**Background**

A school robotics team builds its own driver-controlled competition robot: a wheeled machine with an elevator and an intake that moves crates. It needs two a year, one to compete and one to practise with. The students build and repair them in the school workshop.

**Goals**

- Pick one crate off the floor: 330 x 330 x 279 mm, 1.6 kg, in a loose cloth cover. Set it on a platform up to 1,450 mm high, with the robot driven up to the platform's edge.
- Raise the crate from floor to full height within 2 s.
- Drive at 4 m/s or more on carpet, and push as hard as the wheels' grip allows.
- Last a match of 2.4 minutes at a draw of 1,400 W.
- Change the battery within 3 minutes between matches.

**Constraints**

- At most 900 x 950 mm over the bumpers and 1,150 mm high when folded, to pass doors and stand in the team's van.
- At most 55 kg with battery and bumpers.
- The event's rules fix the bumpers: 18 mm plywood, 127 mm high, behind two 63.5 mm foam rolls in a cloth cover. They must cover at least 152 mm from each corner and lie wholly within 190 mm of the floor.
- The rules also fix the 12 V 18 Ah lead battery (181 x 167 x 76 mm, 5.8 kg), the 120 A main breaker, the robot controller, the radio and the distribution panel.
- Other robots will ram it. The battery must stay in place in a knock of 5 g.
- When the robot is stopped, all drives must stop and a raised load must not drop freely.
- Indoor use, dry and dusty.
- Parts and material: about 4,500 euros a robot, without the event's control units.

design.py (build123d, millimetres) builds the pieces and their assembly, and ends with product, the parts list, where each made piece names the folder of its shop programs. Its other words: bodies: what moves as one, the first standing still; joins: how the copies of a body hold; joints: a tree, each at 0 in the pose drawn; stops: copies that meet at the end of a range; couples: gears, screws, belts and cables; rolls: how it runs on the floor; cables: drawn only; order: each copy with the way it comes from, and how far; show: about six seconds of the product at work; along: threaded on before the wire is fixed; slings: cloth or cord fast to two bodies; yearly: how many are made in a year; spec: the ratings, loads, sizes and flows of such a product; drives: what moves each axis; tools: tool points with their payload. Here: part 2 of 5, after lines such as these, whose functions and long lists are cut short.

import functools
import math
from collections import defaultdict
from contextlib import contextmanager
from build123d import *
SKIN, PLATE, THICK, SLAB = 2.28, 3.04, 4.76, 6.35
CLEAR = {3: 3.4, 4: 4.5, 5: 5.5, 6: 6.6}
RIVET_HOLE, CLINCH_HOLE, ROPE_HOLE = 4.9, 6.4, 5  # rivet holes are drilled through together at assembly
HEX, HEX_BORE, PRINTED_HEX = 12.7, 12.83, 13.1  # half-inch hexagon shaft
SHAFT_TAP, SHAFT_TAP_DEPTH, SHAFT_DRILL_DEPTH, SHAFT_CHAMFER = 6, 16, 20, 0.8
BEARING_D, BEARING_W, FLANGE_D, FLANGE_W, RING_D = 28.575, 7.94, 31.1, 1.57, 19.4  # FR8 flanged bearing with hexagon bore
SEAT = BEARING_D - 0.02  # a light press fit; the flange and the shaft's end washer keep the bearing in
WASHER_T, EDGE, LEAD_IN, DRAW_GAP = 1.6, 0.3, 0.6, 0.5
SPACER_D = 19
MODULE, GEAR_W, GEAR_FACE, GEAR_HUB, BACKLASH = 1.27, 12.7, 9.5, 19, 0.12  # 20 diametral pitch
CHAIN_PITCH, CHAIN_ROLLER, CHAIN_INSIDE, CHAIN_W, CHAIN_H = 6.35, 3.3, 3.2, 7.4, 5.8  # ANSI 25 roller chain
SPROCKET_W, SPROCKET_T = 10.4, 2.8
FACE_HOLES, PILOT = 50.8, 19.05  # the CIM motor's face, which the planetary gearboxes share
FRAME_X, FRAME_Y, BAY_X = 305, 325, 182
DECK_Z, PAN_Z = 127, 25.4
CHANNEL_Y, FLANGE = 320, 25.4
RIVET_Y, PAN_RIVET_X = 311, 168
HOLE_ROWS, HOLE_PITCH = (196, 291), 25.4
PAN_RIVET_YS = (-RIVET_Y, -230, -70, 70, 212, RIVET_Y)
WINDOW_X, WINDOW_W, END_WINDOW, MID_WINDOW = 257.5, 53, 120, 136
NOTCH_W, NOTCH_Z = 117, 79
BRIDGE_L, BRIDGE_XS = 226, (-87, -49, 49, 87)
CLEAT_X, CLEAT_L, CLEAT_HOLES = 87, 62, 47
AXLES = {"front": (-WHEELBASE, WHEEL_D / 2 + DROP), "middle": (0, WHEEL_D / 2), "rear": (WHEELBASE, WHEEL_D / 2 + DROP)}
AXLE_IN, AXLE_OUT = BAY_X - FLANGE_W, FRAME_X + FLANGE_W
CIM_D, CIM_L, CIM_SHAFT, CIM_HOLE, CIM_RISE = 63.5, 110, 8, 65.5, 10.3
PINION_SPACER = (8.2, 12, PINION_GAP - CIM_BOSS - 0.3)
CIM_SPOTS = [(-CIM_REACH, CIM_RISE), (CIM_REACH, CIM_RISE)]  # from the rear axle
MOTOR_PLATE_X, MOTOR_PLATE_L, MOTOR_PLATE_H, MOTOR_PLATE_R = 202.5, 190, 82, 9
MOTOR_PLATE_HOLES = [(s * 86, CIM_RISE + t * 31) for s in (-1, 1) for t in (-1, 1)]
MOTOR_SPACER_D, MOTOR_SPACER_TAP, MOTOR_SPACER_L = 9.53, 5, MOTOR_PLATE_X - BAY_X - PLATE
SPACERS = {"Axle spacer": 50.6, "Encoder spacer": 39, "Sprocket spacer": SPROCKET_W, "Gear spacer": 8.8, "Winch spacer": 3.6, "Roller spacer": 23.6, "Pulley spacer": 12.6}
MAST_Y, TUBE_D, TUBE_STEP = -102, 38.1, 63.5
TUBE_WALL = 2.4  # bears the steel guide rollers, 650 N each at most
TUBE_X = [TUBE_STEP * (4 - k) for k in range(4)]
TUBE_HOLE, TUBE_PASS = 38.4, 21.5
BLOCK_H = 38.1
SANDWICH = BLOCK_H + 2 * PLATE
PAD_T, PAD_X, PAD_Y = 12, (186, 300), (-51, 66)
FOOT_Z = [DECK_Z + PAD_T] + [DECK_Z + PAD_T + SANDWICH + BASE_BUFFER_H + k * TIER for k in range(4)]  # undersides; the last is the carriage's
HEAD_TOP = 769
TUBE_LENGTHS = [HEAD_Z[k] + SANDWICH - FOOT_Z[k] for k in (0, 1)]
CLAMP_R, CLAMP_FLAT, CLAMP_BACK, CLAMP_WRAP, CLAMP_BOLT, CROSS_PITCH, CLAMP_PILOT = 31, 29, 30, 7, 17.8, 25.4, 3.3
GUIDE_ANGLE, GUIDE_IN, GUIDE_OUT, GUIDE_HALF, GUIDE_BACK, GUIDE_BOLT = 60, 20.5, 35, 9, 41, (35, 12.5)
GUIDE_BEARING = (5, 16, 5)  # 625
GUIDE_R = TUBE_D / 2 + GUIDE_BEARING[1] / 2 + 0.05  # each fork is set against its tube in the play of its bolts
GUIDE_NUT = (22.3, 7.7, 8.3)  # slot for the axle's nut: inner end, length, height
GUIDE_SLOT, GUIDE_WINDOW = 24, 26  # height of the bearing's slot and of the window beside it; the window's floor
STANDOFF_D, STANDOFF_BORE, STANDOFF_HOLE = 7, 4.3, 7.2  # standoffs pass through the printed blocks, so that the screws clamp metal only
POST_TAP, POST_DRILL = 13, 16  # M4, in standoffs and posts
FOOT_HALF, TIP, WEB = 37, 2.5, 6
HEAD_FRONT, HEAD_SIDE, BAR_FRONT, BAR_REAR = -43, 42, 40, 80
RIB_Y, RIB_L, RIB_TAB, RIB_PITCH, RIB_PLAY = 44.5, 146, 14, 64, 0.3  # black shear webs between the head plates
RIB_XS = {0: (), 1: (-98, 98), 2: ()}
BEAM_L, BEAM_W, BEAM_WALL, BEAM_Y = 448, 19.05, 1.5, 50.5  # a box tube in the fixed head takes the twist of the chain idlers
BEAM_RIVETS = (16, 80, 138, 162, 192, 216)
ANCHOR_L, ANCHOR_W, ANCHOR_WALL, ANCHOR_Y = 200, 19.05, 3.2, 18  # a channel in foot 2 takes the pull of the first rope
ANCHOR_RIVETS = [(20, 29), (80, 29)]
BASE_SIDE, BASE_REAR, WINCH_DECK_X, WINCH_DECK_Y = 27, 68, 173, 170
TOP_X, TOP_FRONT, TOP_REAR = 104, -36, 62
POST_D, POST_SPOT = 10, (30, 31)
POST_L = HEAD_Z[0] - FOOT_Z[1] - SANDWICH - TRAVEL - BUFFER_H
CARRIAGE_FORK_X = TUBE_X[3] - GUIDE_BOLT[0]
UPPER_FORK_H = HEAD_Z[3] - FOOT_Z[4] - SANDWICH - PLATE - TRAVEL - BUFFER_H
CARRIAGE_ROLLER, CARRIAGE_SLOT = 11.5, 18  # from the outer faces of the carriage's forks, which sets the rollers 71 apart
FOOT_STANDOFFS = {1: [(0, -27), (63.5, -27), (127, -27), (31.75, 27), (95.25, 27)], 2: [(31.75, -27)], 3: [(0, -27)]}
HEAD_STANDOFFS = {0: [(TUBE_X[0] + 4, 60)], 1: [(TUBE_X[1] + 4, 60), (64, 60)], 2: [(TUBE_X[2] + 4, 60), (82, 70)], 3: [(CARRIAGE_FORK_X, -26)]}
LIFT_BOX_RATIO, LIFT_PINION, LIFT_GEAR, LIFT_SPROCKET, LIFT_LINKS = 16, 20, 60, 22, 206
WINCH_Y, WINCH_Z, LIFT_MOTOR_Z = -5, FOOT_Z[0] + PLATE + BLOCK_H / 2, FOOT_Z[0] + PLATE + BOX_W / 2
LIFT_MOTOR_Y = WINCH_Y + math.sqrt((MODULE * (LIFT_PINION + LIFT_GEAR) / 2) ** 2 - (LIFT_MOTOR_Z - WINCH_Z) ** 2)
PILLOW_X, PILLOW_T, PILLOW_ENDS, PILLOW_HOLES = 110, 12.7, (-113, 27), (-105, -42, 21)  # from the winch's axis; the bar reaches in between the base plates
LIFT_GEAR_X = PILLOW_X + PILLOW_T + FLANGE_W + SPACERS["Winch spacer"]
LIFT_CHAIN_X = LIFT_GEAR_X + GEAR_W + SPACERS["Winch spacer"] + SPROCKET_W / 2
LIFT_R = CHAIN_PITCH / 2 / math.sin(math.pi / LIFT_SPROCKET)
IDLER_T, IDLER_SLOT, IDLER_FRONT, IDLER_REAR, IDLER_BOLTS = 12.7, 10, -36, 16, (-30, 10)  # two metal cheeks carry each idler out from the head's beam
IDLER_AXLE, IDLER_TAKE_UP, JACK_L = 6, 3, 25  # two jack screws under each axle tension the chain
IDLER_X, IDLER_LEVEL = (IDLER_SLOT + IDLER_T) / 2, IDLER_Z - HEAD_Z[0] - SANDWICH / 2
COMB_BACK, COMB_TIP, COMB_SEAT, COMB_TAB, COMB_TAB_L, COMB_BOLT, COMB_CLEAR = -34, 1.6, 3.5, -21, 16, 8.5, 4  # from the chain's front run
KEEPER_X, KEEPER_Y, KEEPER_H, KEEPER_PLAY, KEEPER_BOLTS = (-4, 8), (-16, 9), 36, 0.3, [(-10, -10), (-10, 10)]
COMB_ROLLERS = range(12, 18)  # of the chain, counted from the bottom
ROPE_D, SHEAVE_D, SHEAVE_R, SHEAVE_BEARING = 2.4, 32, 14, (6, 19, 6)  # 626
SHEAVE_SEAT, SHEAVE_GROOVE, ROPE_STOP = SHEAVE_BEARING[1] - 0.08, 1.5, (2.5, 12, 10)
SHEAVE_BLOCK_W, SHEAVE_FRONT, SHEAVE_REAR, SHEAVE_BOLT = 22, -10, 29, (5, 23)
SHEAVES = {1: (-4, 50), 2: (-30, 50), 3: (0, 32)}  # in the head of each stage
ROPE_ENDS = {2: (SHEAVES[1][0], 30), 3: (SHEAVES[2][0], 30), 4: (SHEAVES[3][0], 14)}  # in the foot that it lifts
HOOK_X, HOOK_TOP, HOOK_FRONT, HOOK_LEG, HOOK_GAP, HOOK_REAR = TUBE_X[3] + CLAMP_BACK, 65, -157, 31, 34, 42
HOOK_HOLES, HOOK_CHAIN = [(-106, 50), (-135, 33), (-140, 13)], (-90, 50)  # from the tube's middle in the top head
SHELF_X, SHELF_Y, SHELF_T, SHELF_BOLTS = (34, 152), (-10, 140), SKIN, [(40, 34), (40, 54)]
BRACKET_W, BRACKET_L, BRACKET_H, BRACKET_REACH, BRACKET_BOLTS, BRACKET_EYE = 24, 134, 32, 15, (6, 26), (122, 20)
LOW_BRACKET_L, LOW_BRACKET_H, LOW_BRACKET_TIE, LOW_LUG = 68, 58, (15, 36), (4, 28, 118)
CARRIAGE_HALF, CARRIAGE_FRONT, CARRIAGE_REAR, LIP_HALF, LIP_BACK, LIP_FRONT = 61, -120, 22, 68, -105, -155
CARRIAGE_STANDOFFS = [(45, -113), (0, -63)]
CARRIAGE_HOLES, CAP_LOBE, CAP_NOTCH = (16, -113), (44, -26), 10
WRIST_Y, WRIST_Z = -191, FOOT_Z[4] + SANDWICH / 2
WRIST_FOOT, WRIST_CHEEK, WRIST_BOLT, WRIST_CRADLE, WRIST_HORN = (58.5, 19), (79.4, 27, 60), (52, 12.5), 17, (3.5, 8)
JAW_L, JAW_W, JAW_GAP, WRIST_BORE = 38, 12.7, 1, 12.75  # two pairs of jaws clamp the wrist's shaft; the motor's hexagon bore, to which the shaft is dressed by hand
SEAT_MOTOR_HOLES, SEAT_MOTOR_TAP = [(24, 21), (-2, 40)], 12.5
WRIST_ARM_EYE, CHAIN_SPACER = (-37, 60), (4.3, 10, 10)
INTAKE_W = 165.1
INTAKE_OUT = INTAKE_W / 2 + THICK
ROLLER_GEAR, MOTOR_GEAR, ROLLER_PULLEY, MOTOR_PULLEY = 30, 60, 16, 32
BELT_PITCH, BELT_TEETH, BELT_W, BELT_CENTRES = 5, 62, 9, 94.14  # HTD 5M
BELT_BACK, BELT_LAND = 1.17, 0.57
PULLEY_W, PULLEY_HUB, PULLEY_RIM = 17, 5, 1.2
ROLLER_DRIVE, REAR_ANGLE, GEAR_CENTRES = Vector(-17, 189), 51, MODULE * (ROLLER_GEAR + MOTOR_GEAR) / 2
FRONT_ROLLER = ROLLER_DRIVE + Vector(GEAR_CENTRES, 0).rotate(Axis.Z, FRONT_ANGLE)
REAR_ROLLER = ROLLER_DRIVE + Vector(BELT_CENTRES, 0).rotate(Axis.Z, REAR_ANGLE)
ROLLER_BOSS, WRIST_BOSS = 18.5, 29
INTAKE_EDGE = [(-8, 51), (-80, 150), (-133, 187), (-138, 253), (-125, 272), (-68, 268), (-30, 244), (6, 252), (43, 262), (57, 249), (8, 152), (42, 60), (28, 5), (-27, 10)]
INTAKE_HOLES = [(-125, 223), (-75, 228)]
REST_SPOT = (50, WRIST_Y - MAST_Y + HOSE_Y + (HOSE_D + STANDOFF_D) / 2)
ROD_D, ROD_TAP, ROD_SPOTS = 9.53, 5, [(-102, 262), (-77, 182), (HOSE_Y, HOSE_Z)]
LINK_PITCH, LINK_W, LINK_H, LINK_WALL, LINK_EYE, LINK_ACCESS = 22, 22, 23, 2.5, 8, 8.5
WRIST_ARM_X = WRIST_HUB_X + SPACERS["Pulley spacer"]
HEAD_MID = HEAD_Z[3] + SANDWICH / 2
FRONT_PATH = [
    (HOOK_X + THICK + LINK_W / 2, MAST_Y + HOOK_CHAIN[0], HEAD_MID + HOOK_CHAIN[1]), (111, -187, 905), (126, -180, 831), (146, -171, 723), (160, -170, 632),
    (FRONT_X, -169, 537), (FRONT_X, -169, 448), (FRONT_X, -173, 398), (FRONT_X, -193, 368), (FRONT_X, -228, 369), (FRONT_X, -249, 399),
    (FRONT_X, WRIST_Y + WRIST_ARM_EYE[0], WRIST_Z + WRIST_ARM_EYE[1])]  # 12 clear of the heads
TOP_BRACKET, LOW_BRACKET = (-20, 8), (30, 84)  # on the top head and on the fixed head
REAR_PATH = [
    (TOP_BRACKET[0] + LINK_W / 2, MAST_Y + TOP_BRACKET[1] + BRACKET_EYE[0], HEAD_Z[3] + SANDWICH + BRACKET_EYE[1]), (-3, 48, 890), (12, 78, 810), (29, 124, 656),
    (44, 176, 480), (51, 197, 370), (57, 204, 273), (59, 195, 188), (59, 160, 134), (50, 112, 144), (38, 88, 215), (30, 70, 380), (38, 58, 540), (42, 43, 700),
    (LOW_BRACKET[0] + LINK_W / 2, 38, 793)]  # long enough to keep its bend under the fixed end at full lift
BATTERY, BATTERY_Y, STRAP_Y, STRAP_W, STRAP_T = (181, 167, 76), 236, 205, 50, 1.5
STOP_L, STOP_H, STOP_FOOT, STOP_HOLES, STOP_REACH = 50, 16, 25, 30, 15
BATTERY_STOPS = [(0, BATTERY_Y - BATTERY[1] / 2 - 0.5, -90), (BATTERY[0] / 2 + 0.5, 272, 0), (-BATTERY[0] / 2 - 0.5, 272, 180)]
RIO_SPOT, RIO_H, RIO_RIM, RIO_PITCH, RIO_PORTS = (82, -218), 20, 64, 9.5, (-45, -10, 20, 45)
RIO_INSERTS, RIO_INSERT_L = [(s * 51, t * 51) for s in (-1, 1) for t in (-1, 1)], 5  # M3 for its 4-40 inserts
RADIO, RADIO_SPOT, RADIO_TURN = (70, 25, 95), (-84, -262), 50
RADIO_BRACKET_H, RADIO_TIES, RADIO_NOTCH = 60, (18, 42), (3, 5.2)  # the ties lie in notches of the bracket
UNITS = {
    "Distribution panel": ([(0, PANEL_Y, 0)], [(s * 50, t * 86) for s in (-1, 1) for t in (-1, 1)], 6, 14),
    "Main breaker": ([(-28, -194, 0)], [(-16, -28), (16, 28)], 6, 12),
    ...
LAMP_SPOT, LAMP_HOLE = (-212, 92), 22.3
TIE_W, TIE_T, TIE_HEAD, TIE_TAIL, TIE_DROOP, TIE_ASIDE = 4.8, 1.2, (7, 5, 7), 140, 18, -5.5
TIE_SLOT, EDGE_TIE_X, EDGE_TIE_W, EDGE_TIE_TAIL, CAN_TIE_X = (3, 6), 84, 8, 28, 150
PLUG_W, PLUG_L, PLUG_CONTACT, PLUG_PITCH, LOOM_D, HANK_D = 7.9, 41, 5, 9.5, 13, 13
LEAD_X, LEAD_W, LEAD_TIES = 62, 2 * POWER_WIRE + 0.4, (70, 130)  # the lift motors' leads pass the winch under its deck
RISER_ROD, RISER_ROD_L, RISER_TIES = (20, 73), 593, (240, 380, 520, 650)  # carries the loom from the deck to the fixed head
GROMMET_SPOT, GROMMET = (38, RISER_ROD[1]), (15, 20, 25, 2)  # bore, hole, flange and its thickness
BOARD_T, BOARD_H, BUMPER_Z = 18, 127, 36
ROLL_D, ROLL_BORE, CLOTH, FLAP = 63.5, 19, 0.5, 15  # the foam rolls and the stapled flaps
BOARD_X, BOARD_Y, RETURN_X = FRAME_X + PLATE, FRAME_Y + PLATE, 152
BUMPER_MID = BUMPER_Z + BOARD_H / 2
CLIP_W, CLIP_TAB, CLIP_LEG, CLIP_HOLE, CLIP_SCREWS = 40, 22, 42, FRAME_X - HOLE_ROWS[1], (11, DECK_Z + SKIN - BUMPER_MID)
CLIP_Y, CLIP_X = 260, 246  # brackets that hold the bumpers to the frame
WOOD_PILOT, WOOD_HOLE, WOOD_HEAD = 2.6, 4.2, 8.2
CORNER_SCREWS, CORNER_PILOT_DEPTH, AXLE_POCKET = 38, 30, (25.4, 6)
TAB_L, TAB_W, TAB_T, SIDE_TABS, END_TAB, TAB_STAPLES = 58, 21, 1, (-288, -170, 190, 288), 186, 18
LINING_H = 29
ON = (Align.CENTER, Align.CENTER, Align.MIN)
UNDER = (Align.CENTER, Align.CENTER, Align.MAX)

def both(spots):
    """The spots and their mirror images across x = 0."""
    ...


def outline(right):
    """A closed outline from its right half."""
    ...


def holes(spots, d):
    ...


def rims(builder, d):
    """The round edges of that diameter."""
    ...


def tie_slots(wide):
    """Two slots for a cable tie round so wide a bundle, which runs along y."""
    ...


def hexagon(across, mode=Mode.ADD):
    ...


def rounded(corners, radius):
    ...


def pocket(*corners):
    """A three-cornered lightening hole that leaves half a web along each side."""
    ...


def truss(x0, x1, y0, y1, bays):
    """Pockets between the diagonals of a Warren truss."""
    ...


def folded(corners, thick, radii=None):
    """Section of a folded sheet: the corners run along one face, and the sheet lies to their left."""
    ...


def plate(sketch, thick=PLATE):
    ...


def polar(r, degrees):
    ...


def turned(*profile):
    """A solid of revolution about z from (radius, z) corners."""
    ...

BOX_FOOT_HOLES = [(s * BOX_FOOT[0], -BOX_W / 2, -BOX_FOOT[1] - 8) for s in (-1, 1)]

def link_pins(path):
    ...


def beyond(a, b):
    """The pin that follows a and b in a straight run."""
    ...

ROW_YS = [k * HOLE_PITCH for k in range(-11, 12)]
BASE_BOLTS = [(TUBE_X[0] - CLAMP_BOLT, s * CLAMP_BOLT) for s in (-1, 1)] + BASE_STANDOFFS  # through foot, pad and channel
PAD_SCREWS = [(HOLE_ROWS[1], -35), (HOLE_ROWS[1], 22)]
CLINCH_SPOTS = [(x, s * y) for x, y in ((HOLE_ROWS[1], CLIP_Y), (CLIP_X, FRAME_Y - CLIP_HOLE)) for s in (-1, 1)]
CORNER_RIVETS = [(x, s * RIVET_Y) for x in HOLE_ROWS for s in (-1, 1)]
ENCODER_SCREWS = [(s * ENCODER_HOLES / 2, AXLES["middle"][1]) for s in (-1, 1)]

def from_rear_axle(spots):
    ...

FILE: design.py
def make_channel(lamp=False):
    """The left side channel, where it stands in the chassis."""
    mounts = [(x, MAST_Y + y) for x, y in BASE_BOLTS + PAD_SCREWS]
    spare = [(x, y) for x in HOLE_ROWS for y in ROW_YS if all(math.dist((x, y), p) > 14 for p in mounts + CLINCH_SPOTS + [(-LAMP_SPOT[0], LAMP_SPOT[1])] * lamp)]
    section = folded([(FRAME_X, PAN_Z), (FRAME_X, DECK_Z), (BAY_X, DECK_Z), (BAY_X, PAN_Z + PLATE), (BAY_X - FLANGE, PAN_Z + PLATE)], PLATE)
    with BuildPart() as channel:
        extrude(Plane.XZ * section, amount=CHANNEL_Y, both=True)
        with BuildSketch(Plane.XY.offset(DECK_Z)):
            for y, _ in AXLES.values():
                with Locations((WINDOW_X, y)):
                    RectangleRounded(WINDOW_W, END_WINDOW if y else MID_WINDOW, 2)
            for spots, d in ((spare + CORNER_RIVETS, RIVET_HOLE), (mounts, CLEAR[4]), (CLINCH_SPOTS, CLINCH_HOLE)):
                with Locations(*spots):
                    Circle(d / 2)
            if lamp:
                with Locations((-LAMP_SPOT[0], LAMP_SPOT[1])):
                    Circle(LAMP_HOLE / 2)
        extrude(amount=-PLATE, mode=Mode.SUBTRACT)
        with BuildSketch(Plane.XY.offset(PAN_Z)), Locations(*[(PAN_RIVET_X, y) for y in PAN_RIVET_YS]):
            Circle(RIVET_HOLE / 2)
        extrude(amount=PLATE, mode=Mode.SUBTRACT)
        with BuildSketch(Plane.YZ.offset(BAY_X)):  # inner wall
            for spots, d in (([AXLES["front"], AXLES["middle"]], SEAT), ([AXLES["rear"]], 22), (from_rear_axle(CIM_SPOTS), CIM_HOLE), (from_rear_axle(MOTOR_PLATE_HOLES), CLEAR[5]), (ENCODER_SCREWS, CLEAR[4]), ([(0, 100)], 12)):
                with Locations(*spots):
                    Circle(d / 2)
        extrude(amount=PLATE, mode=Mode.SUBTRACT)
        with BuildSketch(Plane.YZ.offset(FRAME_X)):  # outer wall, with holes for the motor screws' driver
            with Locations(*AXLES.values()):
                Circle(SEAT / 2)
            with Locations(*from_rear_axle(CIM_SPOTS)), GridLocations(1, FACE_HOLES, 1, 2):
                Circle(5)
        extrude(amount=-PLATE, mode=Mode.SUBTRACT)
        chamfer(rims(channel, SEAT).group_by(Axis.X)[-1], EDGE)
    return channel.part


def make_left_channel():
    return make_channel()


def make_right_channel():
    with BuildPart() as channel:
        add(make_channel(lamp=True))
        mirror(about=Plane.YZ, mode=Mode.REPLACE)
    return channel.part


RAIL_PAN_XS = (-PAN_RIVET_X, -125, 125, PAN_RIVET_X)
CLEAT_XS = [s * CLEAT_X + t * CLEAT_HOLES / 2 for s in (-1, 1) for t in (-1, 1)]


def make_rail(front):
    """An end rail as it stands at the rear; the front one is turned round."""
    top, bottom, back = DECK_Z + SKIN, PAN_Z - 2 * SKIN, FRAME_Y - FLANGE
    with BuildPart() as rail:
        extrude(Plane.YZ * folded([(back, bottom), (FRAME_Y, bottom), (FRAME_Y, top), (back, top)], SKIN), amount=FRAME_X, both=True)
        with BuildSketch(Plane.XY.offset(top)):
            with Locations(*[(x, RIVET_Y) for x in (*HOLE_ROWS, *(-x for x in HOLE_ROWS), *(BRIDGE_XS[::3] if front else ()))]):
                Circle(RIVET_HOLE / 2)
            with Locations(*both([(CLIP_X, FRAME_Y - CLIP_HOLE)])):
                Circle(CLEAR[5] / 2)
            if not front:
                with Locations(*[(x, RIVET_Y) for x in CLEAT_XS]):
                    Circle(CLEAR[4] / 2)
        extrude(amount=-SKIN, mode=Mode.SUBTRACT)
        with BuildSketch(Plane.XY.offset(bottom)), Locations(*[(x, RIVET_Y) for x in RAIL_PAN_XS]):
            Circle(RIVET_HOLE / 2)
        extrude(amount=SKIN, mode=Mode.SUBTRACT)
        if front:
            with Locations((0, FRAME_Y, NOTCH_Z)):
                Box(NOTCH_W, 3 * FLANGE, DECK_Z, align=ON, mode=Mode.SUBTRACT)
    return rail.part


def make_front_rail():
    return make_rail(front=True)


def make_rear_rail():
    return make_rail(front=False)


def strip(length, width, xs, d):
    with BuildSketch() as flat:
        RectangleRounded(length, width, 1.5)
        holes([(x, 0) for x in xs], d)
    return flat.sketch


def make_bridge():
    return plate(strip(BRIDGE_L, 18, BRIDGE_XS, RIVET_HOLE), SKIN)


def make_bridge_filler():
    return plate(strip(NOTCH_W - 1, 23, BRIDGE_XS[1:3], RIVET_HOLE), SKIN)


def make_cleat():
    return plate(strip(CLEAT_L, FLANGE, (-CLEAT_HOLES / 2, 0, CLEAT_HOLES / 2), CLEAR[4]), SKIN)


def on_pan(x, y, turn, spots):
    return [tuple(Vector(x, y) + Vector(p).rotate(Axis.Z, turn))[:2] for p in spots]


UNIT_SCREWS = {name: [p for place in places for p in on_pan(*place, spots)] for name, (places, spots, *_) in UNITS.items()}
RIO_SCREWS = on_pan(*RIO_SPOT, 0, RIO_INSERTS)
RADIO_BRACKET = (*on_pan(*RADIO_SPOT, RADIO_TURN, [(0, RADIO[1] / 2)])[0], RADIO_TURN + 90)
STOP_RIVETS = [p for place in BATTERY_STOPS + [RADIO_BRACKET] for p in on_pan(*place, [(STOP_REACH, s * STOP_HOLES / 2) for s in (-1, 1)])]


def make_belly_pan():
    with BuildSketch() as flat:
        RectangleRounded(2 * BAY_X, 2 * CHANNEL_Y, 3)
        holes(both([(PAN_RIVET_X, y) for y in PAN_RIVET_YS]) + [(x, s * RIVET_Y) for x in RAIL_PAN_XS[1:3] for s in (-1, 1)] + STOP_RIVETS, RIVET_HOLE)
        for name, spots in UNIT_SCREWS.items():
            holes(spots, CLEAR[UNITS[name][2]])
        holes(RIO_SCREWS, CLEAR[3])
        with Locations(*both([(BATTERY[0] / 2 + 2, STRAP_Y)])):
            RectangleRounded(4, STRAP_W + 2, 1, mode=Mode.SUBTRACT)
    return plate(flat.sketch, SKIN)


def pan_angle(long, high, notches=()):
    with BuildPart() as angle:
        extrude(Plane.XZ * folded([(0, high), (0, 0), (STOP_FOOT, 0)], SKIN), amount=long / 2, both=True)
        with Locations((STOP_REACH, 0)), GridLocations(1, STOP_HOLES, 1, 2):
            Cylinder(RIVET_HOLE / 2, SKIN, align=ON, mode=Mode.SUBTRACT)
        for z in notches:
            with BuildSketch(Plane.YZ), Locations((-long / 2, z), (long / 2, z)):
                RectangleRounded(2 * RADIO_NOTCH[0], RADIO_NOTCH[1], 0.2)
            extrude(amount=SKIN, mode=Mode.SUBTRACT)
    return angle.part


def make_battery_stop():
    return pan_angle(STOP_L, STOP_H)


def make_radio_bracket():
    return pan_angle(RADIO[0] + 2 * RADIO_NOTCH[0], RADIO_BRACKET_H, RADIO_TIES)


# ======== Drive
CIM_SCREWS = [(y, z + s * FACE_HOLES / 2) for y, z in CIM_SPOTS for s in (-1, 1)]
PILOT_HOLE = PILOT + 0.05


def make_motor_plate():
    with BuildPart() as part:
        with BuildSketch():
            with Locations((0, CIM_RISE)):
                RectangleRounded(MOTOR_PLATE_L, MOTOR_PLATE_H, MOTOR_PLATE_R)
            holes([(0, 0)], SEAT)
            holes(CIM_SPOTS, PILOT_HOLE)
            holes(CIM_SCREWS + MOTOR_PLATE_HOLES, CLEAR[5])
        extrude(amount=SLAB)
        chamfer(rims(part, SEAT).group_by(Axis.Z)[0], EDGE)
    return part.part


def sleeve(bore, outside, length):
    with BuildPart() as part:
        Cylinder(outside / 2, length, align=ON)
        chamfer(part.edges().filter_by(GeomType.CIRCLE), EDGE)
        Cylinder(bore / 2, length, align=ON, mode=Mode.SUBTRACT)
    return part.part


def make_motor_spacer():
    return sleeve(MOTOR_SPACER_TAP, MOTOR_SPACER_D, MOTOR_SPACER_L)


def make_pinion_spacer():
    return sleeve(*PINION_SPACER)


SHAFTS = {
    "Axle": AXLE_OUT - AXLE_IN,
    "Rear axle": AXLE_OUT - MOTOR_PLATE_X + FLANGE_W,
    "Winch shaft": 2 * LIFT_CHAIN_X + SPROCKET_W,
    "Wrist shaft": INTAKE_OUT + FLANGE_W + WRIST_ARM_X + PLATE,
    "Front roller shaft": 2 * (INTAKE_OUT + FLANGE_W) + GEAR_W,
    "Rear roller shaft": 2 * (INTAKE_OUT + FLANGE_W) + GEAR_W + PULLEY_W,
}


def tapped_hole(d, depth, drilled):
    core = {4: 3.3, 5: 4.2, 6: 5}[d] / 2
    return turned((0, 0), (d / 2, 0), (d / 2, depth), (core, depth), (core, drilled), (0, drilled + 0.6 * core))


def tapped_ends(length, *sizes):
    """A tapped hole in each end of a bar that stands on z = 0."""
    hole = tapped_hole(*sizes)
    add([hole, hole.moved(Location((0, 0, length), (180, 0, 0)))], mode=Mode.SUBTRACT)


def make_shaft(name):
    length, corner = SHAFTS[name], HEX / math.sqrt(3)
    with BuildPart() as shaft:
        with BuildSketch():
            hexagon(HEX)
        extrude(amount=length)
        add(turned((0, 0), (corner - SHAFT_CHAMFER, 0), (corner + 1, SHAFT_CHAMFER + 1), (corner + 1, length - SHAFT_CHAMFER - 1), (corner - SHAFT_CHAMFER, length), (0, length)), mode=Mode.INTERSECT)
        tapped_ends(length, SHAFT_TAP, SHAFT_TAP_DEPTH, SHAFT_DRILL_DEPTH)
    return shaft.part


def make_spacer(name):
    with BuildPart() as spacer:
        with BuildSketch():
            Circle(SPACER_D / 2)
            hexagon(PRINTED_HEX, Mode.SUBTRACT)
        extrude(amount=SPACERS[name])
        chamfer(spacer.edges().filter_by(GeomType.LINE).filter_by(Plane.XY), EDGE)
    return spacer.part


# ======== Mast
def cross_holes(length):
    return [z + s * CROSS_PITCH / 2 for z in (SANDWICH / 2, length - SANDWICH / 2) for s in (-1, 1)]


def make_tube(length):
    with BuildPart() as tube:
        with BuildSketch():
            Circle(TUBE_D / 2)
            Circle(TUBE_D / 2 - TUBE_WALL, mode=Mode.SUBTRACT)
        extrude(amount=length)
        with BuildSketch(Plane.XZ), Locations(*[(0, z) for z in cross_holes(length)]):
            Circle(CLEAR[4] / 2)
        extrude(amount=TUBE_D, both=True, mode=Mode.SUBTRACT)
    return tube.part


def make_fixed_tube():
    return make_tube(TUBE_LENGTHS[0])


def make_stage_tube():
    return make_tube(TUBE_LENGTHS[1])


def make_tube_clamp():
    """A C round the tube, closed toward +x; its middle is the origin."""
    with BuildPart() as clamp:
        with BuildSketch():
            Circle(CLAMP_R)
            with Locations((2, 0)):
                Rectangle(2 * CLAMP_WRAP + 4, 2 * CLAMP_FLAT)
            with Locations(((CLAMP_BACK - CLAMP_WRAP) / 2, 0)):
                Rectangle(CLAMP_BACK + CLAMP_WRAP, 2 * CLAMP_FLAT, mode=Mode.INTERSECT)
            Circle(TUBE_HOLE / 2, mode=Mode.SUBTRACT)
            holes([(CLAMP_BOLT, s * CLAMP_BOLT) for s in (-1, 1)], STANDOFF_HOLE)
        extrude(amount=BLOCK_H / 2, both=True)
        chamfer(rims(clamp, TUBE_HOLE), LEAD_IN)
        with BuildSketch(Plane.XZ), GridLocations(1, CROSS_PITCH, 1, 2):
            Circle(CLEAR[4] / 2)
        extrude(amount=CLAMP_R, both=True, mode=Mode.SUBTRACT)
        with BuildSketch(Plane.YZ), GridLocations(1, CROSS_PITCH, 1, 2):
            Circle(CLAMP_PILOT / 2)
        extrude(amount=CLAMP_R, mode=Mode.SUBTRACT)
    return clamp.part


def guide_axle(side, level=0):
    """The middle of a guide bearing, with z along its axle toward the screw's head."""
    return Plane(polar(GUIDE_R, side * GUIDE_ANGLE) + (0, 0, level), x_dir=(0, 0, 1), z_dir=polar(1, side * (GUIDE_ANGLE + 90))).location


def bearing_slot(bearing, long, high):
    """The room for a ball bearing, about z, with a boss each side for its inner ring."""
    bore, _, width = bearing
    with BuildPart() as room:
        Box(high, long, width + 1.2)
        for side in (0, 180):
            with Locations(Rot(side, 0, 0) * Pos(0, 0, width / 2 + 0.1)):
                Cone(bore / 2 + 1.4, bore / 2 + 1.9, 0.5, align=ON, mode=Mode.SUBTRACT)
    return room.part


FORKS = {  # height, and the bearings' level above the middle
    "Guide fork": (BLOCK_H, 0),
    "Lower carriage fork": (BLOCK_H, CARRIAGE_ROLLER - BLOCK_H / 2),
    "Upper carriage fork": (UPPER_FORK_H, UPPER_FORK_H / 2 - CARRIAGE_ROLLER),
}


def make_fork(name):
    """Two arms that hold a bearing each against the tube at the origin."""
    arm = lambda out, along: Vector(out, along).rotate(Axis.Z, GUIDE_ANGLE)
    flip = lambda points: [Vector(p.X, -p.Y) for p in reversed(points)]
    beside_arm = lambda floor, long: [arm(floor, -GUIDE_HALF), arm(floor, -GUIDE_HALF - long), arm(GUIDE_OUT + 5, -GUIDE_HALF - long), arm(GUIDE_OUT + 5, -GUIDE_HALF)]
    edge = [Vector(GUIDE_BACK, (GUIDE_OUT - GUIDE_BACK * math.cos(math.radians(GUIDE_ANGLE))) / math.sin(math.radians(GUIDE_ANGLE))), arm(GUIDE_OUT, GUIDE_HALF), arm(GUIDE_IN, GUIDE_HALF), arm(GUIDE_IN, 0)]
    high, level = FORKS[name]
    recesses = [GUIDE_NUT] if level else [GUIDE_NUT, (GUIDE_WINDOW, GUIDE_IN + 5, GUIDE_SLOT)]
    with BuildPart() as fork:
        with BuildSketch():
            Polygon(*flip(edge), *edge, align=None)
            Circle(GUIDE_IN, mode=Mode.SUBTRACT)
            holes([(GUIDE_BOLT[0], s * GUIDE_BOLT[1]) for s in (-1, 1)], STANDOFF_HOLE)
        extrude(amount=high / 2, both=True)
        for floor, long, tall in recesses:
            with BuildSketch(Plane.XY.offset(level)):
                Polygon(*beside_arm(floor, long), align=None)
                Polygon(*flip(beside_arm(floor, long)), align=None)
            extrude(amount=tall / 2, both=True, mode=Mode.SUBTRACT)
        with Locations(guide_axle(1, level), guide_axle(-1, level)):
            add(bearing_slot(GUIDE_BEARING, 24, CARRIAGE_SLOT if level else GUIDE_SLOT), mode=Mode.SUBTRACT)
            Cylinder(2.6, 2 * GUIDE_HALF, mode=Mode.SUBTRACT)
    return fork.part


def make_standoff():
    return sleeve(STANDOFF_BORE, STANDOFF_D, BLOCK_H)


def make_long_standoff():
    return sleeve(STANDOFF_BORE, STANDOFF_D, UPPER_FORK_H)


def make_tapped_standoff():
    with BuildPart() as standoff:
        Cylinder(STANDOFF_D / 2, BLOCK_H, align=ON)
        chamfer(standoff.edges().filter_by(GeomType.CIRCLE), EDGE)
        tapped_ends(BLOCK_H, 4, POST_TAP, POST_DRILL)
    return standoff.part


def make_post(length):
    with BuildPart() as post:
        Cylinder(POST_D / 2, length, align=UNDER)
        chamfer(post.edges().filter_by(GeomType.CIRCLE), EDGE)
        add(tapped_hole(4, POST_TAP, POST_DRILL).moved(Rot(180, 0, 0)), mode=Mode.SUBTRACT)
    return post.part


def make_stop_post():
    return make_post(POST_L)


def make_riser_rod():
    return make_post(RISER_ROD_L)


def clamp_bolts(k, side):
    return [(TUBE_X[k] + side * CLAMP_BOLT, s * CLAMP_BOLT) for s in (-1, 1)]


def guide_bolts(k, side):
    """The bolts of a fork that stands on that side of tube k."""
    return [(TUBE_X[k] + side * GUIDE_BOLT[0], s * GUIDE_BOLT[1]) for s in (-1, 1)]


CHAIN_FRONT = WINCH_Y - LIFT_R - MAST_Y
IDLER_Y = WINCH_Y - MAST_Y
COMB_SPOTS = [(LIFT_CHAIN_X + s * COMB_BOLT, CHAIN_FRONT + COMB_TAB) for s in (-1, 1)]
IDLER_SPOTS = [(LIFT_CHAIN_X + s * IDLER_X, IDLER_Y + y) for s in (-1, 1) for y in IDLER_BOLTS]
JACK_SPOTS = [(LIFT_CHAIN_X + s * IDLER_X, IDLER_Y) for s in (-1, 1)]
PILLOW_SPOTS = [(PILLOW_X + PILLOW_T / 2, IDLER_Y + y) for y in PILLOW_HOLES]
LIFT_MOTOR_SPOTS = [(PILLOW_X + PILLOW_T + z, LIFT_MOTOR_Y - MAST_Y + x) for x, _, z in BOX_FOOT_HOLES]
LOW_BRACKET_SPOTS = [(LOW_BRACKET[0] - BRACKET_REACH, LOW_BRACKET[1] + y) for y in BRACKET_BOLTS]
TOP_BRACKET_SPOTS = [(TOP_BRACKET[0] - BRACKET_REACH, TOP_BRACKET[1] + y) for y in BRACKET_BOLTS]


def foot_bolts(k):
    return both(clamp_bolts(k, -1) + guide_bolts(k - 1, -1) + FOOT_STANDOFFS[k] + (COMB_SPOTS if k == 1 else []))


def post_spots(k):
    return both([(TUBE_X[k + 1] + POST_SPOT[0], POST_SPOT[1])]) if k < 3 else []


def head_bolts(k):
    sheave = [(SHEAVES[k][0] + s * SHEAVE_BOLT[0], SHEAVES[k][1] + SHEAVE_BOLT[1]) for s in (-1, 1)] if k else []
    return both(clamp_bolts(k, 1) + (guide_bolts(k + 1, 1) if k < 3 else []) + HEAD_STANDOFFS[k]) + sheave


def base_edge():
    x = TUBE_X[0] + BASE_SIDE
    return [(0, -FOOT_HALF), (x - 27, -FOOT_HALF), (x, -10), (x, BASE_REAR)]


def base_pockets():
    add(truss(-127, 127, -FOOT_HALF + 5, 0, 4) + truss(-95.25, 95.25, 58, 20, 3), mode=Mode.SUBTRACT)


def make_base_plate():
    with BuildSketch() as flat:
        add(rounded(outline(base_edge()[1:] + [(WINCH_DECK_X, BASE_REAR), (WINCH_DECK_X, WINCH_DECK_Y)]), 3))
        base_pockets()
        add(truss(-100, 100, 86, 118, 4), mode=Mode.SUBTRACT)
        holes(both([(TUBE_X[0], 0)]), TUBE_HOLE)
        holes(both(BASE_BOLTS + PILLOW_SPOTS) + [RISER_ROD], CLEAR[4])
        holes([GROMMET_SPOT], GROMMET[1])
        with Locations(*both([(LEAD_X, y) for y in LEAD_TIES])):
            tie_slots(LEAD_W)
        holes(both(LIFT_MOTOR_SPOTS), CLEAR[5])
        with Locations(*both([(LIFT_GEAR_X + 14, IDLER_Y)])):
            RectangleRounded(31, 74, 3, mode=Mode.SUBTRACT)  # for gear and chain
    return plate(flat.sketch)


def make_base_top_plate():
    notch = [(LIFT_CHAIN_X + 9, BASE_REAR), (LIFT_CHAIN_X + 9, 55), (LIFT_GEAR_X - 2, 55), (LIFT_GEAR_X - 2, BASE_REAR - 6)]
    with BuildSketch() as flat:
        add(rounded(outline(base_edge()[1:] + notch), 3))
        base_pockets()
        holes(both([(TUBE_X[0], 0)]), TUBE_HOLE)
        holes(both(BASE_BOLTS + PILLOW_SPOTS[:2]), CLEAR[4])
    return plate(flat.sketch)


def make_mast_pad():
    (x0, x1), (y0, y1) = PAD_X, PAD_Y
    with BuildSketch() as flat:
        add(rounded([(x0, y0), (x1, y0), (x1, 32), (228, 32), (228, y1), (x0, y1)], 4))
        holes(BASE_BOLTS + PAD_SCREWS, CLEAR[4])
    return plate(flat.sketch, PAD_T)


def make_foot_plate(k):
    tip = TUBE_X[k - 1] - TIP
    lug = [(LIFT_CHAIN_X + x, y) for x, y in outline([(22, FOOT_HALF), (15, CHAIN_FRONT - 16), (8.5, CHAIN_FRONT - COMB_CLEAR)])] if k == 1 else []
    with BuildSketch() as flat:
        add(rounded(outline([(tip - 8, -FOOT_HALF), (tip, -23), (tip, 23), (tip - 8, FOOT_HALF)] + lug), 2))
        holes(both([(TUBE_X[k - 1], 0)]), 2 * TUBE_PASS)
        holes(both([(TUBE_X[k], 0)]), TUBE_HOLE)
        holes(foot_bolts(k), CLEAR[4])
        if k < 3:
            reach = TUBE_X[k] - TUBE_STEP - (12 if k == 1 else 10)
            add(truss(-reach, reach, 0, -23, 4 - k) + truss(-reach, reach, 0, 23, 4 - k), mode=Mode.SUBTRACT)
        if k == 1:
            with Locations(*both([(LIFT_CHAIN_X, CHAIN_FRONT + COMB_TAB)])):
                Rectangle(PLATE + 0.2, COMB_TAB_L + 0.2, mode=Mode.SUBTRACT)
        else:
            holes([ROPE_ENDS[k]], CLEAR[6])
        if k == 2:
            holes(both(ANCHOR_RIVETS), RIVET_HOLE)
        if k == 3:
            with Locations((ROPE_ENDS[2][0], FOOT_HALF)):
                RectangleRounded(18, 30, 4, mode=Mode.SUBTRACT)  # passes the first rope, its adjuster and its sheave
    return plate(flat.sketch)


def make_anchor_channel():
    """Its back lies on y = 0; it stands between the plates of foot 2, riveted to both."""
    with BuildPart() as channel:
        with BuildSketch(Plane.YZ):
            Rectangle(ANCHOR_W, BLOCK_H, align=(Align.MIN, Align.CENTER))
            with Locations((ANCHOR_WALL, 0)):
                Rectangle(ANCHOR_W, BLOCK_H - 2 * ANCHOR_WALL, align=(Align.MIN, Align.CENTER), mode=Mode.SUBTRACT)
        extrude(amount=ANCHOR_L / 2, both=True)
        for spots, d in ((both(ANCHOR_RIVETS), RIVET_HOLE), ([ROPE_ENDS[2]], CLEAR[6])):
            with Locations(*[(x, y - ANCHOR_Y) for x, y in spots]):
                Cylinder(d / 2, BLOCK_H, mode=Mode.SUBTRACT)
    return channel.part


BEAM_SPOTS = both([(x, BEAM_Y) for x in BEAM_RIVETS])


def make_head_beam():
    with BuildPart() as beam:
        with BuildSketch(Plane.YZ):
            Rectangle(BEAM_W, BLOCK_H)
            Rectangle(BEAM_W - 2 * BEAM_WALL, BLOCK_H - 2 * BEAM_WALL, mode=Mode.SUBTRACT)
        extrude(amount=BEAM_L / 2, both=True)
        with Locations(*[(x, 0) for x, _ in BEAM_SPOTS]):
            Cylinder(RIVET_HOLE / 2, BLOCK_H, mode=Mode.SUBTRACT)
    return beam.part


def make_head_plate(k):
    x, tip = TUBE_X[k], TUBE_X[k + 1] + TIP
    lug = [(LIFT_CHAIN_X + 34, BAR_REAR), (LIFT_CHAIN_X + 20, IDLER_Y + IDLER_REAR), (LIFT_CHAIN_X - 20, IDLER_Y + IDLER_REAR), (LIFT_CHAIN_X - 34, BAR_REAR)] if k == 0 else []
    edge = [(tip, BAR_FRONT), (tip, HEAD_FRONT + 5), (tip + 3, HEAD_FRONT), (x + 18, HEAD_FRONT), (x + HEAD_SIDE, -19), (x + HEAD_SIDE, 44), (x + 8, BAR_REAR)]
    with BuildSketch() as flat:
        add(rounded(outline(edge + lug), 2))
        if k == 0:  # carries the rear cable chain
            add(rounded([(LOW_LUG[0], BEAM_Y), (LOW_LUG[1], BEAM_Y), LOW_LUG[1:], LOW_LUG[::2]], 3))
        holes(both([(TUBE_X[k + 1], 0)]), 2 * TUBE_PASS)
        holes(both([(x, 0)]), TUBE_HOLE)
        holes(head_bolts(k) + post_spots(k) + (LOW_BRACKET_SPOTS + both(IDLER_SPOTS + JACK_SPOTS) if k == 0 else []), CLEAR[4])
        holes([(SHEAVES[n][0], SHEAVES[n][1] + SHEAVE_R) for n in (k, k + 1) if n], ROPE_HOLE)
        for s in (-1, 1):
            add(pocket((s * (x + HEAD_SIDE - 6), 46), (s * (x + HEAD_SIDE - 6), 12), (s * (x - 4), 50)), mode=Mode.SUBTRACT)
            add(pocket((s * (x - 6), 38), (s * (x - 4), 76), (s * (x - 44), 74 - 20 * (k == 2))), mode=Mode.SUBTRACT)
            if k == 1:
                add(truss(s * 72, s * 148, RIB_Y + 4, BAR_REAR - 5, 2), mode=Mode.SUBTRACT)
        for middle in RIB_XS[k]:
            with Locations((middle, RIB_Y)), GridLocations(RIB_PITCH, 1, 3, 1):
                Rectangle(RIB_TAB + RIB_PLAY, PLATE + RIB_PLAY, mode=Mode.SUBTRACT)
        if k == 0:
            holes(BEAM_SPOTS, RIVET_HOLE)
            holes([RISER_ROD], POST_D + 0.4)
            with Locations(*both([(LIFT_CHAIN_X, IDLER_Y)])):
                RectangleRounded(IDLER_SLOT, 56, 2, mode=Mode.SUBTRACT)
    return plate(flat.sketch)


def make_head_rib():
    """Stands between two head plates with its tabs in both, so that they bend as one beam."""
    with BuildSketch() as flat:
        Rectangle(RIB_L, BLOCK_H)
        with GridLocations(RIB_PITCH, 1, 3, 1):
            Rectangle(RIB_TAB, SANDWICH)
    return plate(flat.sketch)


def make_top_plate():
    with BuildSketch() as flat:
        add(rounded(outline([(TOP_X - 12, TOP_FRONT), (TOP_X, TOP_FRONT + 12), (TOP_X, 30), (TOP_X - 32, TOP_REAR)]), 2))
        holes(both([(TUBE_X[3], 0)]), TUBE_HOLE)
        holes(head_bolts(3) + SHELF_BOLTS + TOP_BRACKET_SPOTS, CLEAR[4])
        holes([(SHEAVES[3][0], SHEAVES[3][1] + s * SHEAVE_R) for s in (-1, 1)], ROPE_HOLE)
    return plate(flat.sketch)

def chain_tie():
    """The place and width of the tie that binds a side plate of the front cable chain to the hook, and where it passes through the hook."""
    a, b = link_pins(tuple(FRONT_PATH))[1:3]
    width, along = a.X - LINK_W / 2 + LINK_WALL - HOOK_X, Vector(0, a.Y - b.Y, a.Z - b.Z).normalized()
    place = Plane(Vector(HOOK_X + width / 2, a.Y, a.Z) - along * TIE_W / 2, x_dir=along.cross(Vector(1, 0, 0)), z_dir=along).location
    eye = (place * Pos((LINK_H + TIE_T) / 2, 0)).position
    return place, width, (eye.Y - MAST_Y, eye.Z - HEAD_MID)


CHAIN_TIE, CHAIN_TIE_W, HOOK_TIE = chain_tie()


def make_hook():
    """The hook-shaped cheek that carries the front cable chain, and isn't rated for climbing; x runs rearward from the tube, y up from the middle of the top head."""
    half, throat = BLOCK_H / 2 - 0.1, HOOK_FRONT + HOOK_LEG
    with BuildSketch() as flat:
        with BuildLine():
            Polyline((-45, half), (HOOK_REAR, half), (HOOK_REAR, -half), (throat + HOOK_GAP + 8, -half), (throat + HOOK_GAP, -half + 8), (throat + HOOK_GAP, 14))
            ThreePointArc((throat + HOOK_GAP, 14), (throat + HOOK_GAP / 2, 14 + HOOK_GAP / 2), (throat, 14))
            Polyline((throat, 14), (throat, -12), (throat - 3, -15), (HOOK_FRONT, -15), (HOOK_FRONT, 17))
            RadiusArc((HOOK_FRONT, 17), (HOOK_FRONT + 48, HOOK_TOP), 48)
            RadiusArc((HOOK_FRONT + 48, HOOK_TOP), (-45, half), 67.5)
        make_face()
        holes(HOOK_HOLES + [HOOK_TIE], 6.35)
        holes([HOOK_CHAIN] + [(0, s * CROSS_PITCH / 2) for s in (-1, 1)], CLEAR[4])
    return plate(flat.sketch, THICK)


def make_shelf():
    with BuildSketch() as flat:
        with Locations((sum(SHELF_X) / 2, sum(SHELF_Y) / 2)):
            RectangleRounded(SHELF_X[1] - SHELF_X[0], SHELF_Y[1] - SHELF_Y[0], 3)
        holes(SHELF_BOLTS, CLEAR[4])
        holes(clamp_bolts(3, 1)[1:], 9)
    return plate(flat.sketch, SHELF_T)


def chain_angle(length, high, eyes, ties=()):
    with BuildPart() as bracket:
        extrude(Plane.XZ * folded([(BRACKET_W, 0), (0, 0), (0, -high)], PLATE), amount=length, dir=(0, 1, 0))
        with Locations(*[(BRACKET_REACH, y) for y in BRACKET_BOLTS]):
            Cylinder(CLEAR[4] / 2, PLATE, align=UNDER, mode=Mode.SUBTRACT)
        with BuildSketch(Plane.YZ):
            with Locations(*[(y, -z) for y, z in eyes]):
                Circle(CLEAR[4] / 2)
            for y, z in ties:
                with Locations((y, -z)), GridLocations(LOOM_D + TIE_SLOT[0], 1, 2, 1):
                    RectangleRounded(*TIE_SLOT, 0.5)
        extrude(amount=PLATE, mode=Mode.SUBTRACT)
    return bracket.part


def make_chain_bracket():
    return chain_angle(BRACKET_L, BRACKET_H, [BRACKET_EYE])


FIXED_PINS = [Vector(REAR_PATH[-1]), beyond(*link_pins(tuple(REAR_PATH))[-2:])]


def make_low_chain_bracket():
    return chain_angle(LOW_BRACKET_L, LOW_BRACKET_H, [(p.Y - MAST_Y - LOW_BRACKET[1], p.Z - HEAD_TOP) for p in FIXED_PINS], [LOW_BRACKET_TIE])


# ======== Lift drive
def make_pillow_block():
    """The origin lies on the winch's axis; x runs rearward."""
    with BuildPart() as block:
        with Locations((sum(PILLOW_ENDS) / 2, 0)):
            Box(PILLOW_ENDS[1] - PILLOW_ENDS[0], BLOCK_H, PILLOW_T, align=UNDER)
        Cylinder(SEAT / 2, PILLOW_T, align=UNDER, mode=Mode.SUBTRACT)
        chamfer(rims(block, SEAT).group_by(Axis.Z)[-1], EDGE)
        with BuildSketch(Plane.XZ), Locations(*[(x, -PILLOW_T / 2) for x in PILLOW_HOLES]):
            Circle(CLEAR[4] / 2)
        extrude(amount=BLOCK_H, both=True, mode=Mode.SUBTRACT)
    return block.part


COMB_SEATS = [WINCH_Z + (k - LIFT_SPROCKET / 4) * CHAIN_PITCH - FOOT_Z[1] - SANDWICH / 2 for k in COMB_ROLLERS]


def make_chain_comb():
    """Its teeth stand between the rollers of a lift chain; x runs rearward, y up from the middle of the foot."""
    with BuildSketch() as flat:
        with Locations((COMB_BACK, 0)):
            Rectangle(-COMB_BACK - CHAIN_H / 2 - 1, BLOCK_H, align=(Align.MIN, Align.CENTER))
        with Locations((COMB_TAB, 0)):
            Rectangle(COMB_TAB_L, SANDWICH)
        with Locations((COMB_BACK, COMB_SEATS[0])):
            Rectangle(COMB_TIP - COMB_BACK, COMB_SEATS[-1] - COMB_SEATS[0], align=(Align.MIN, Align.MIN))
        with Locations(*[(COMB_TIP, y) for y in COMB_SEATS]):
            SlotCenterToCenter(2 * COMB_TIP, COMB_SEAT, mode=Mode.SUBTRACT)
        holes(KEEPER_BOLTS, CLEAR[4])
    return plate(flat.sketch)


def make_chain_keeper():
    """Is bolted to the comb once the chain lies in it, and hooks behind the chain; the origin lies in the chain's front run."""
    (inner, outer), (front, back), side, behind = KEEPER_X, KEEPER_Y, CHAIN_W / 2 + KEEPER_PLAY, CHAIN_H / 2 + KEEPER_PLAY
    with BuildPart() as keeper:
        with BuildSketch():
            Polygon((PLATE / 2, front), (outer, front), (outer, back), (inner, back), (inner, behind), (side, behind), (side, -COMB_CLEAR), (PLATE / 2, -COMB_CLEAR), align=None)
        extrude(amount=KEEPER_H / 2, both=True)
        with BuildSketch(Plane.YZ), Locations(*KEEPER_BOLTS):
            Circle(CLEAR[4] / 2)
        extrude(amount=outer, mode=Mode.SUBTRACT)
    return keeper.part


def make_idler_cheek():
    """x runs rearward from the idler's axle, y up from the middle of the head."""
    with BuildPart() as cheek:
        with BuildSketch():
            with Locations(((IDLER_FRONT + IDLER_REAR) / 2, 0)):
                Rectangle(IDLER_REAR - IDLER_FRONT, BLOCK_H)
            with Locations((0, IDLER_LEVEL)):
                SlotCenterToCenter(2 * IDLER_TAKE_UP, CLEAR[IDLER_AXLE], rotation=90, mode=Mode.SUBTRACT)
        extrude(amount=IDLER_T / 2, both=True)
        with BuildSketch(Plane.XZ), Locations(*[(x, 0) for x in IDLER_BOLTS]):
            Circle(CLEAR[4] / 2)
        extrude(amount=BLOCK_H, both=True, mode=Mode.SUBTRACT)
        with BuildSketch(Plane.XZ.offset(-IDLER_LEVEL)):
            Circle(2)  # M4, for the jack screw
        extrude(amount=BLOCK_H, mode=Mode.SUBTRACT)
    return cheek.part


def make_sheave_block():
    with BuildPart() as block:
        with BuildSketch():
            with Locations((0, (SHEAVE_FRONT + SHEAVE_REAR) / 2)):
                RectangleRounded(SHEAVE_BLOCK_W, SHEAVE_REAR - SHEAVE_FRONT, 2)
            holes(both([SHEAVE_BOLT]), STANDOFF_HOLE)
        extrude(amount=BLOCK_H / 2, both=True)
        with Locations(Rot(0, 90, 0)):
            add(bearing_slot(SHEAVE_BEARING, SHEAVE_D + 3, BLOCK_H), mode=Mode.SUBTRACT)
            Cylinder(3.1, SHEAVE_BLOCK_W, mode=Mode.SUBTRACT)
    return block.part


def make_sheave():
    bore, width = SHEAVE_SEAT, SHEAVE_BEARING[2]
    with BuildPart() as sheave:
        with BuildSketch(Plane.XZ):
            with Locations(((bore + SHEAVE_D) / 4, 0)):
                Rectangle((SHEAVE_D - bore) / 2, width)
            with Locations((SHEAVE_R - ROPE_D / 2 + SHEAVE_GROOVE + 3, 0)):
                SlotCenterToCenter(6, 2 * SHEAVE_GROOVE, mode=Mode.SUBTRACT)
        revolve(axis=Axis.Z)
    return sheave.part


# ======== Carriage
WRIST_SPOTS = [(WRIST_BOLT[0], WRIST_Y - MAST_Y + s * WRIST_BOLT[1]) for s in (-1, 1)]


def carriage_plate(front, bolts):
    tip = TUBE_X[3] - TIP
    with BuildSketch() as flat:
        with Locations((Vector(CAP_LOBE) + REST_SPOT) / 2):
            lobe = Vector(REST_SPOT) - CAP_LOBE
            SlotCenterToCenter(lobe.length, 2 * STANDOFF_D, rotation=math.degrees(math.atan2(lobe.Y, lobe.X)))
        add(rounded(outline(front + [(tip, 23), (tip - 8, FOOT_HALF - 1), (CARRIAGE_FORK_X + 2, CARRIAGE_REAR)]), 2))
        holes(both([(TUBE_X[3], 0)]), 2 * TUBE_PASS)
        holes(both(guide_bolts(3, -1) + bolts) + [REST_SPOT], CLEAR[4])
        holes([ROPE_ENDS[4]], CLEAR[6])
    return flat.sketch


def make_carriage_bottom_plate():
    with BuildSketch() as flat:
        add(carriage_plate([(LIP_HALF, LIP_FRONT), (LIP_HALF, LIP_BACK), (CARRIAGE_HALF, LIP_BACK + 7)], CARRIAGE_STANDOFFS + WRIST_SPOTS))
        add(pocket((-36, -56), (36, -56), (0, -8)), mode=Mode.SUBTRACT)
    return plate(flat.sketch)


def make_carriage_top_plate():
    with BuildSketch() as flat:
        add(carriage_plate([(CARRIAGE_HALF, CARRIAGE_FRONT)], CARRIAGE_STANDOFFS + WRIST_SPOTS))
        add([pocket((-44, -108), (44, -108), (0, -68)), pocket((-36, -56), (36, -56), (0, -8))], mode=Mode.SUBTRACT)
        add([pocket((s * 46, -106), (s * 46, -58), (s * 4, -64)) for s in (-1, 1)], mode=Mode.SUBTRACT)
        holes(both([CARRIAGE_HOLES]), 3)
    return plate(flat.sketch)


def make_carriage_cap():
    tip = TUBE_X[3] - TIP
    with BuildSketch() as flat:
        add(carriage_plate([(CARRIAGE_FORK_X + 2, -CARRIAGE_REAR), (tip - 8, 1 - FOOT_HALF), (tip, -23)], []))
        with Locations((0, CARRIAGE_REAR)):
            SlotCenterToCenter(2 * (CARRIAGE_REAR - ROPE_ENDS[4][1]), CAP_NOTCH, rotation=90, mode=Mode.SUBTRACT)  # passes the rope
    return plate(flat.sketch)


def make_wrist_block():
    """Spaces an intake plate from the carriage; the origin lies on the wrist's axis, at the middle of the carriage."""
    (inside, foot), (outside, half, high) = WRIST_FOOT, WRIST_CHEEK
    with BuildPart() as block:
        with BuildSketch(Plane.YZ.offset(CARRIAGE_HALF + 0.5)):
            with Locations((0, (high - BLOCK_H) / 2)):
                RectangleRounded(2 * half, high, 2)
            holes([(0, high - BLOCK_H / 2)], 2 * WRIST_CRADLE)
        extrude(amount=outside - CARRIAGE_HALF - 0.5)
        with Locations(((inside + outside) / 2, 0)):
            Box(outside - inside, 2 * foot, BLOCK_H)
        with BuildSketch(Plane.YZ.offset(outside)):
            Circle(SPACER_D / 2)
        extrude(amount=INTAKE_OUT + FLANGE_W - BEARING_W - outside - 0.15)
        with BuildSketch(Plane.YZ):
            hexagon(PRINTED_HEX)
        extrude(amount=INTAKE_OUT, mode=Mode.SUBTRACT)
        with Locations(((CARRIAGE_HALF + outside) / 2, 0, high - BLOCK_H / 2)), GridLocations(1, half + WRIST_CRADLE, 1, 2):
            Cylinder(WRIST_HORN[0] / 2, WRIST_HORN[1], align=UNDER, mode=Mode.SUBTRACT)
    return block.part


def make_wrist_jaw():
    """The lower half of a clamp on the hexagon shaft, whose axis is x."""
    with BuildPart() as jaw:
        with BuildSketch(Plane.YZ):
            with Locations((0, -JAW_GAP / 2)):
                Rectangle(JAW_L, (BLOCK_H - JAW_GAP) / 2, align=(Align.CENTER, Align.MAX))
            hexagon(HEX, Mode.SUBTRACT)
        extrude(amount=JAW_W / 2, both=True)
        with GridLocations(1, 2 * WRIST_BOLT[1], 1, 2):
            Cylinder(CLEAR[4] / 2, BLOCK_H, mode=Mode.SUBTRACT)
    return jaw.part


def make_wrist_arm():  # holds the cable chain's end
    eye = Vector(WRIST_ARM_EYE)
    with BuildSketch() as flat:
        with Locations(eye / 2):
            SlotCenterToCenter(eye.length, 22, rotation=math.degrees(math.atan2(eye.Y, eye.X)))
        hexagon(HEX + 0.15, Mode.SUBTRACT)
        holes([eye], CLEAR[4])
    return plate(flat.sketch)


# ======== Intake
ROLLER_BOX_SCREWS = [ROLLER_DRIVE + Vector(0, s * FACE_HOLES / 2) for s in (-1, 1)]


def make_intake_plate():
    with BuildSketch() as flat:
        with BuildLine():
            Polyline(*INTAKE_EDGE, close=True)
        make_face()
        Circle(WRIST_BOSS)
        with Locations(FRONT_ROLLER, REAR_ROLLER):
            Circle(ROLLER_BOSS)
        fillet(flat.vertices().sort_by_distance(INTAKE_EDGE[6])[0], 25)
        fillet([flat.vertices().sort_by_distance(p)[0] for p in INTAKE_EDGE[:6] + INTAKE_EDGE[10:12]], 4)
        holes([(0, 0), FRONT_ROLLER, REAR_ROLLER], SEAT)
        holes([ROLLER_DRIVE], PILOT + 0.15)
        holes(ROD_SPOTS + INTAKE_HOLES + SEAT_MOTOR_HOLES + ROLLER_BOX_SCREWS, CLEAR[5])
    with BuildPart() as side:
        extrude(flat.sketch, amount=THICK, dir=(0, 0, 1))
        chamfer(rims(side, SEAT).group_by(Axis.Z)[-1], EDGE)
    return side.part


ROD_TAP_DEPTH, ROD_DRILL_DEPTH = 13, 16


def make_cross_rod():
    with BuildPart() as rod:
        Cylinder(ROD_D / 2, INTAKE_W, align=ON)
        chamfer(rod.edges().filter_by(GeomType.CIRCLE), EDGE)
        tapped_ends(INTAKE_W, ROD_TAP, ROD_TAP_DEPTH, ROD_DRILL_DEPTH)
    return rod.part


def make_pulley(teeth):
    """HTD 5M pulley; a groove points along +x, and the hub lies toward z = 0."""
    r = teeth * BELT_PITCH / 2 / math.pi - BELT_LAND
    with BuildPart() as pulley:
        with BuildSketch(Plane.XY.offset(PULLEY_HUB)):
            Circle(r - 0.1)
            with PolarLocations(r - 0.4, teeth):
                Circle(1.7, mode=Mode.SUBTRACT)
        extrude(amount=PULLEY_W - PULLEY_HUB)
        with Locations((0, 0, PULLEY_HUB), (0, 0, PULLEY_W - PULLEY_RIM)):
            Cylinder(r + 2.2, PULLEY_RIM, align=ON)
        Cylinder(SPACER_D / 2, PULLEY_HUB, align=ON)
        with BuildSketch():
            hexagon(PRINTED_HEX)
        extrude(amount=PULLEY_W, mode=Mode.SUBTRACT)
    return pulley.part


def make_motor_pulley():
    return make_pulley(MOTOR_PULLEY)


def make_roller_pulley():
    return make_pulley(ROLLER_PULLEY)


# ======== Bumpers: x runs along a board, y up from its middle, z outward from its inner face
SIDE_CLIP_SCREWS = [(s * CLIP_Y + t * CLIP_SCREWS[0], DECK_Z - CLIP_SCREWS[1] - BUMPER_MID) for s in (-1, 1) for t in (-1, 1)]
END_CLIP_SCREWS = [(BOARD_X - CLIP_X + t * CLIP_SCREWS[0], 0) for t in (-1, 1)]
CORNER_SPOTS = [(s * (BOARD_Y + BOARD_T / 2), t * CORNER_SCREWS) for s in (-1, 1) for t in (-1, 1)]
AXLE_POCKETS = [(y, z - BUMPER_MID) for y, z in AXLES.values()]
RETURN_L = BOARD_X - RETURN_X


def make_side_board():
    with BuildPart() as board:
        Box(2 * (BOARD_Y + BOARD_T), BOARD_H, BOARD_T, align=ON)
        with Locations(*AXLE_POCKETS):
            Cylinder(AXLE_POCKET[0] / 2, AXLE_POCKET[1], align=ON, mode=Mode.SUBTRACT)
        with Locations(*SIDE_CLIP_SCREWS):
            Cylinder(WOOD_PILOT / 2, BOARD_T, align=ON, mode=Mode.SUBTRACT)
        with Locations(*[(x, y, BOARD_T) for x, y in CORNER_SPOTS]):
            CounterSinkHole(WOOD_HOLE / 2, WOOD_HEAD / 2, counter_sink_angle=90)
    return board.part


def make_end_board():
    with BuildPart() as board:
        Box(RETURN_L, BOARD_H, BOARD_T, align=(Align.MIN, Align.CENTER, Align.MIN))
        with Locations(*END_CLIP_SCREWS):
            Cylinder(WOOD_PILOT / 2, BOARD_T, align=ON, mode=Mode.SUBTRACT)
        with BuildSketch(Plane.YZ), Locations((0, BOARD_T / 2)), GridLocations(2 * CORNER_SCREWS, 1, 2, 1):
            Circle(WOOD_PILOT / 2)
        extrude(amount=CORNER_PILOT_DEPTH, mode=Mode.SUBTRACT)
    return board.part


def mitred(section, start, end=None):
    """The section along x, mitred outward at start, and at -start unless it ends square."""
    with BuildPart() as length:
        extrude(Plane.YZ.offset(start - 100) * section, amount=(100 - start if end is None else end) - start + 100, dir=(1, 0, 0))
        split(bisect_by=Plane((start, 0, 0), z_dir=(1, 0, 1)))
        if end is None:
            split(bisect_by=Plane((-start, 0, 0), z_dir=(-1, 0, 1)))
    return length.part


def roll_section():
    with BuildSketch() as section, Locations((0, BOARD_T + ROLL_D / 2)):
        Circle(ROLL_D / 2)
        Circle(ROLL_BORE / 2, mode=Mode.SUBTRACT)
    return section.sketch


def cover_section():
    half, out = BOARD_H / 2, BOARD_T + ROLL_D
    return folded([(half - FLAP, 0), (half, 0), (half, out), (-half, out), (-half, 0), (FLAP - half, 0)][::-1], CLOTH, [CLOTH, ROLL_D / 2, ROLL_D / 2, CLOTH])


def make_side_roll():
    return mitred(roll_section(), -BOARD_Y)


def make_end_roll():
    return mitred(roll_section(), 0, RETURN_L)


def cover(start, end=None):
    with BuildPart() as cloth:
        add(mitred(cover_section(), start, end))
        with Locations(*[(x, 0, -CLOTH) for x in ([start] if end else [start, -start])]):
            Box(4 * CLOTH, 2 * BOARD_H, 2 * CLOTH, align=ON, mode=Mode.SUBTRACT)  # the flaps stop short of the corner
    return cloth.part


def make_side_cover():
    return cover(-BOARD_Y)


def make_end_cover():
    return cover(0, RETURN_L)


def make_cover_cap():
    with BuildSketch() as flat:
        Rectangle(BOARD_H + 2 * CLOTH, BOARD_T + ROLL_D + CLOTH, align=(Align.CENTER, Align.MIN))
        fillet(flat.vertices().group_by(Axis.Y)[-1], ROLL_D / 2 + CLOTH)
    return plate(flat.sketch, CLOTH)


def make_side_lining():
    return plate(strip(2 * BOARD_Y - 6, LINING_H, (), 0), CLOTH)


def make_end_lining():
    return plate(strip(RETURN_L - 4, LINING_H, (), 0), CLOTH)


def make_cover_tab():
    return plate(strip(TAB_L, TAB_W, (), 0), TAB_T)
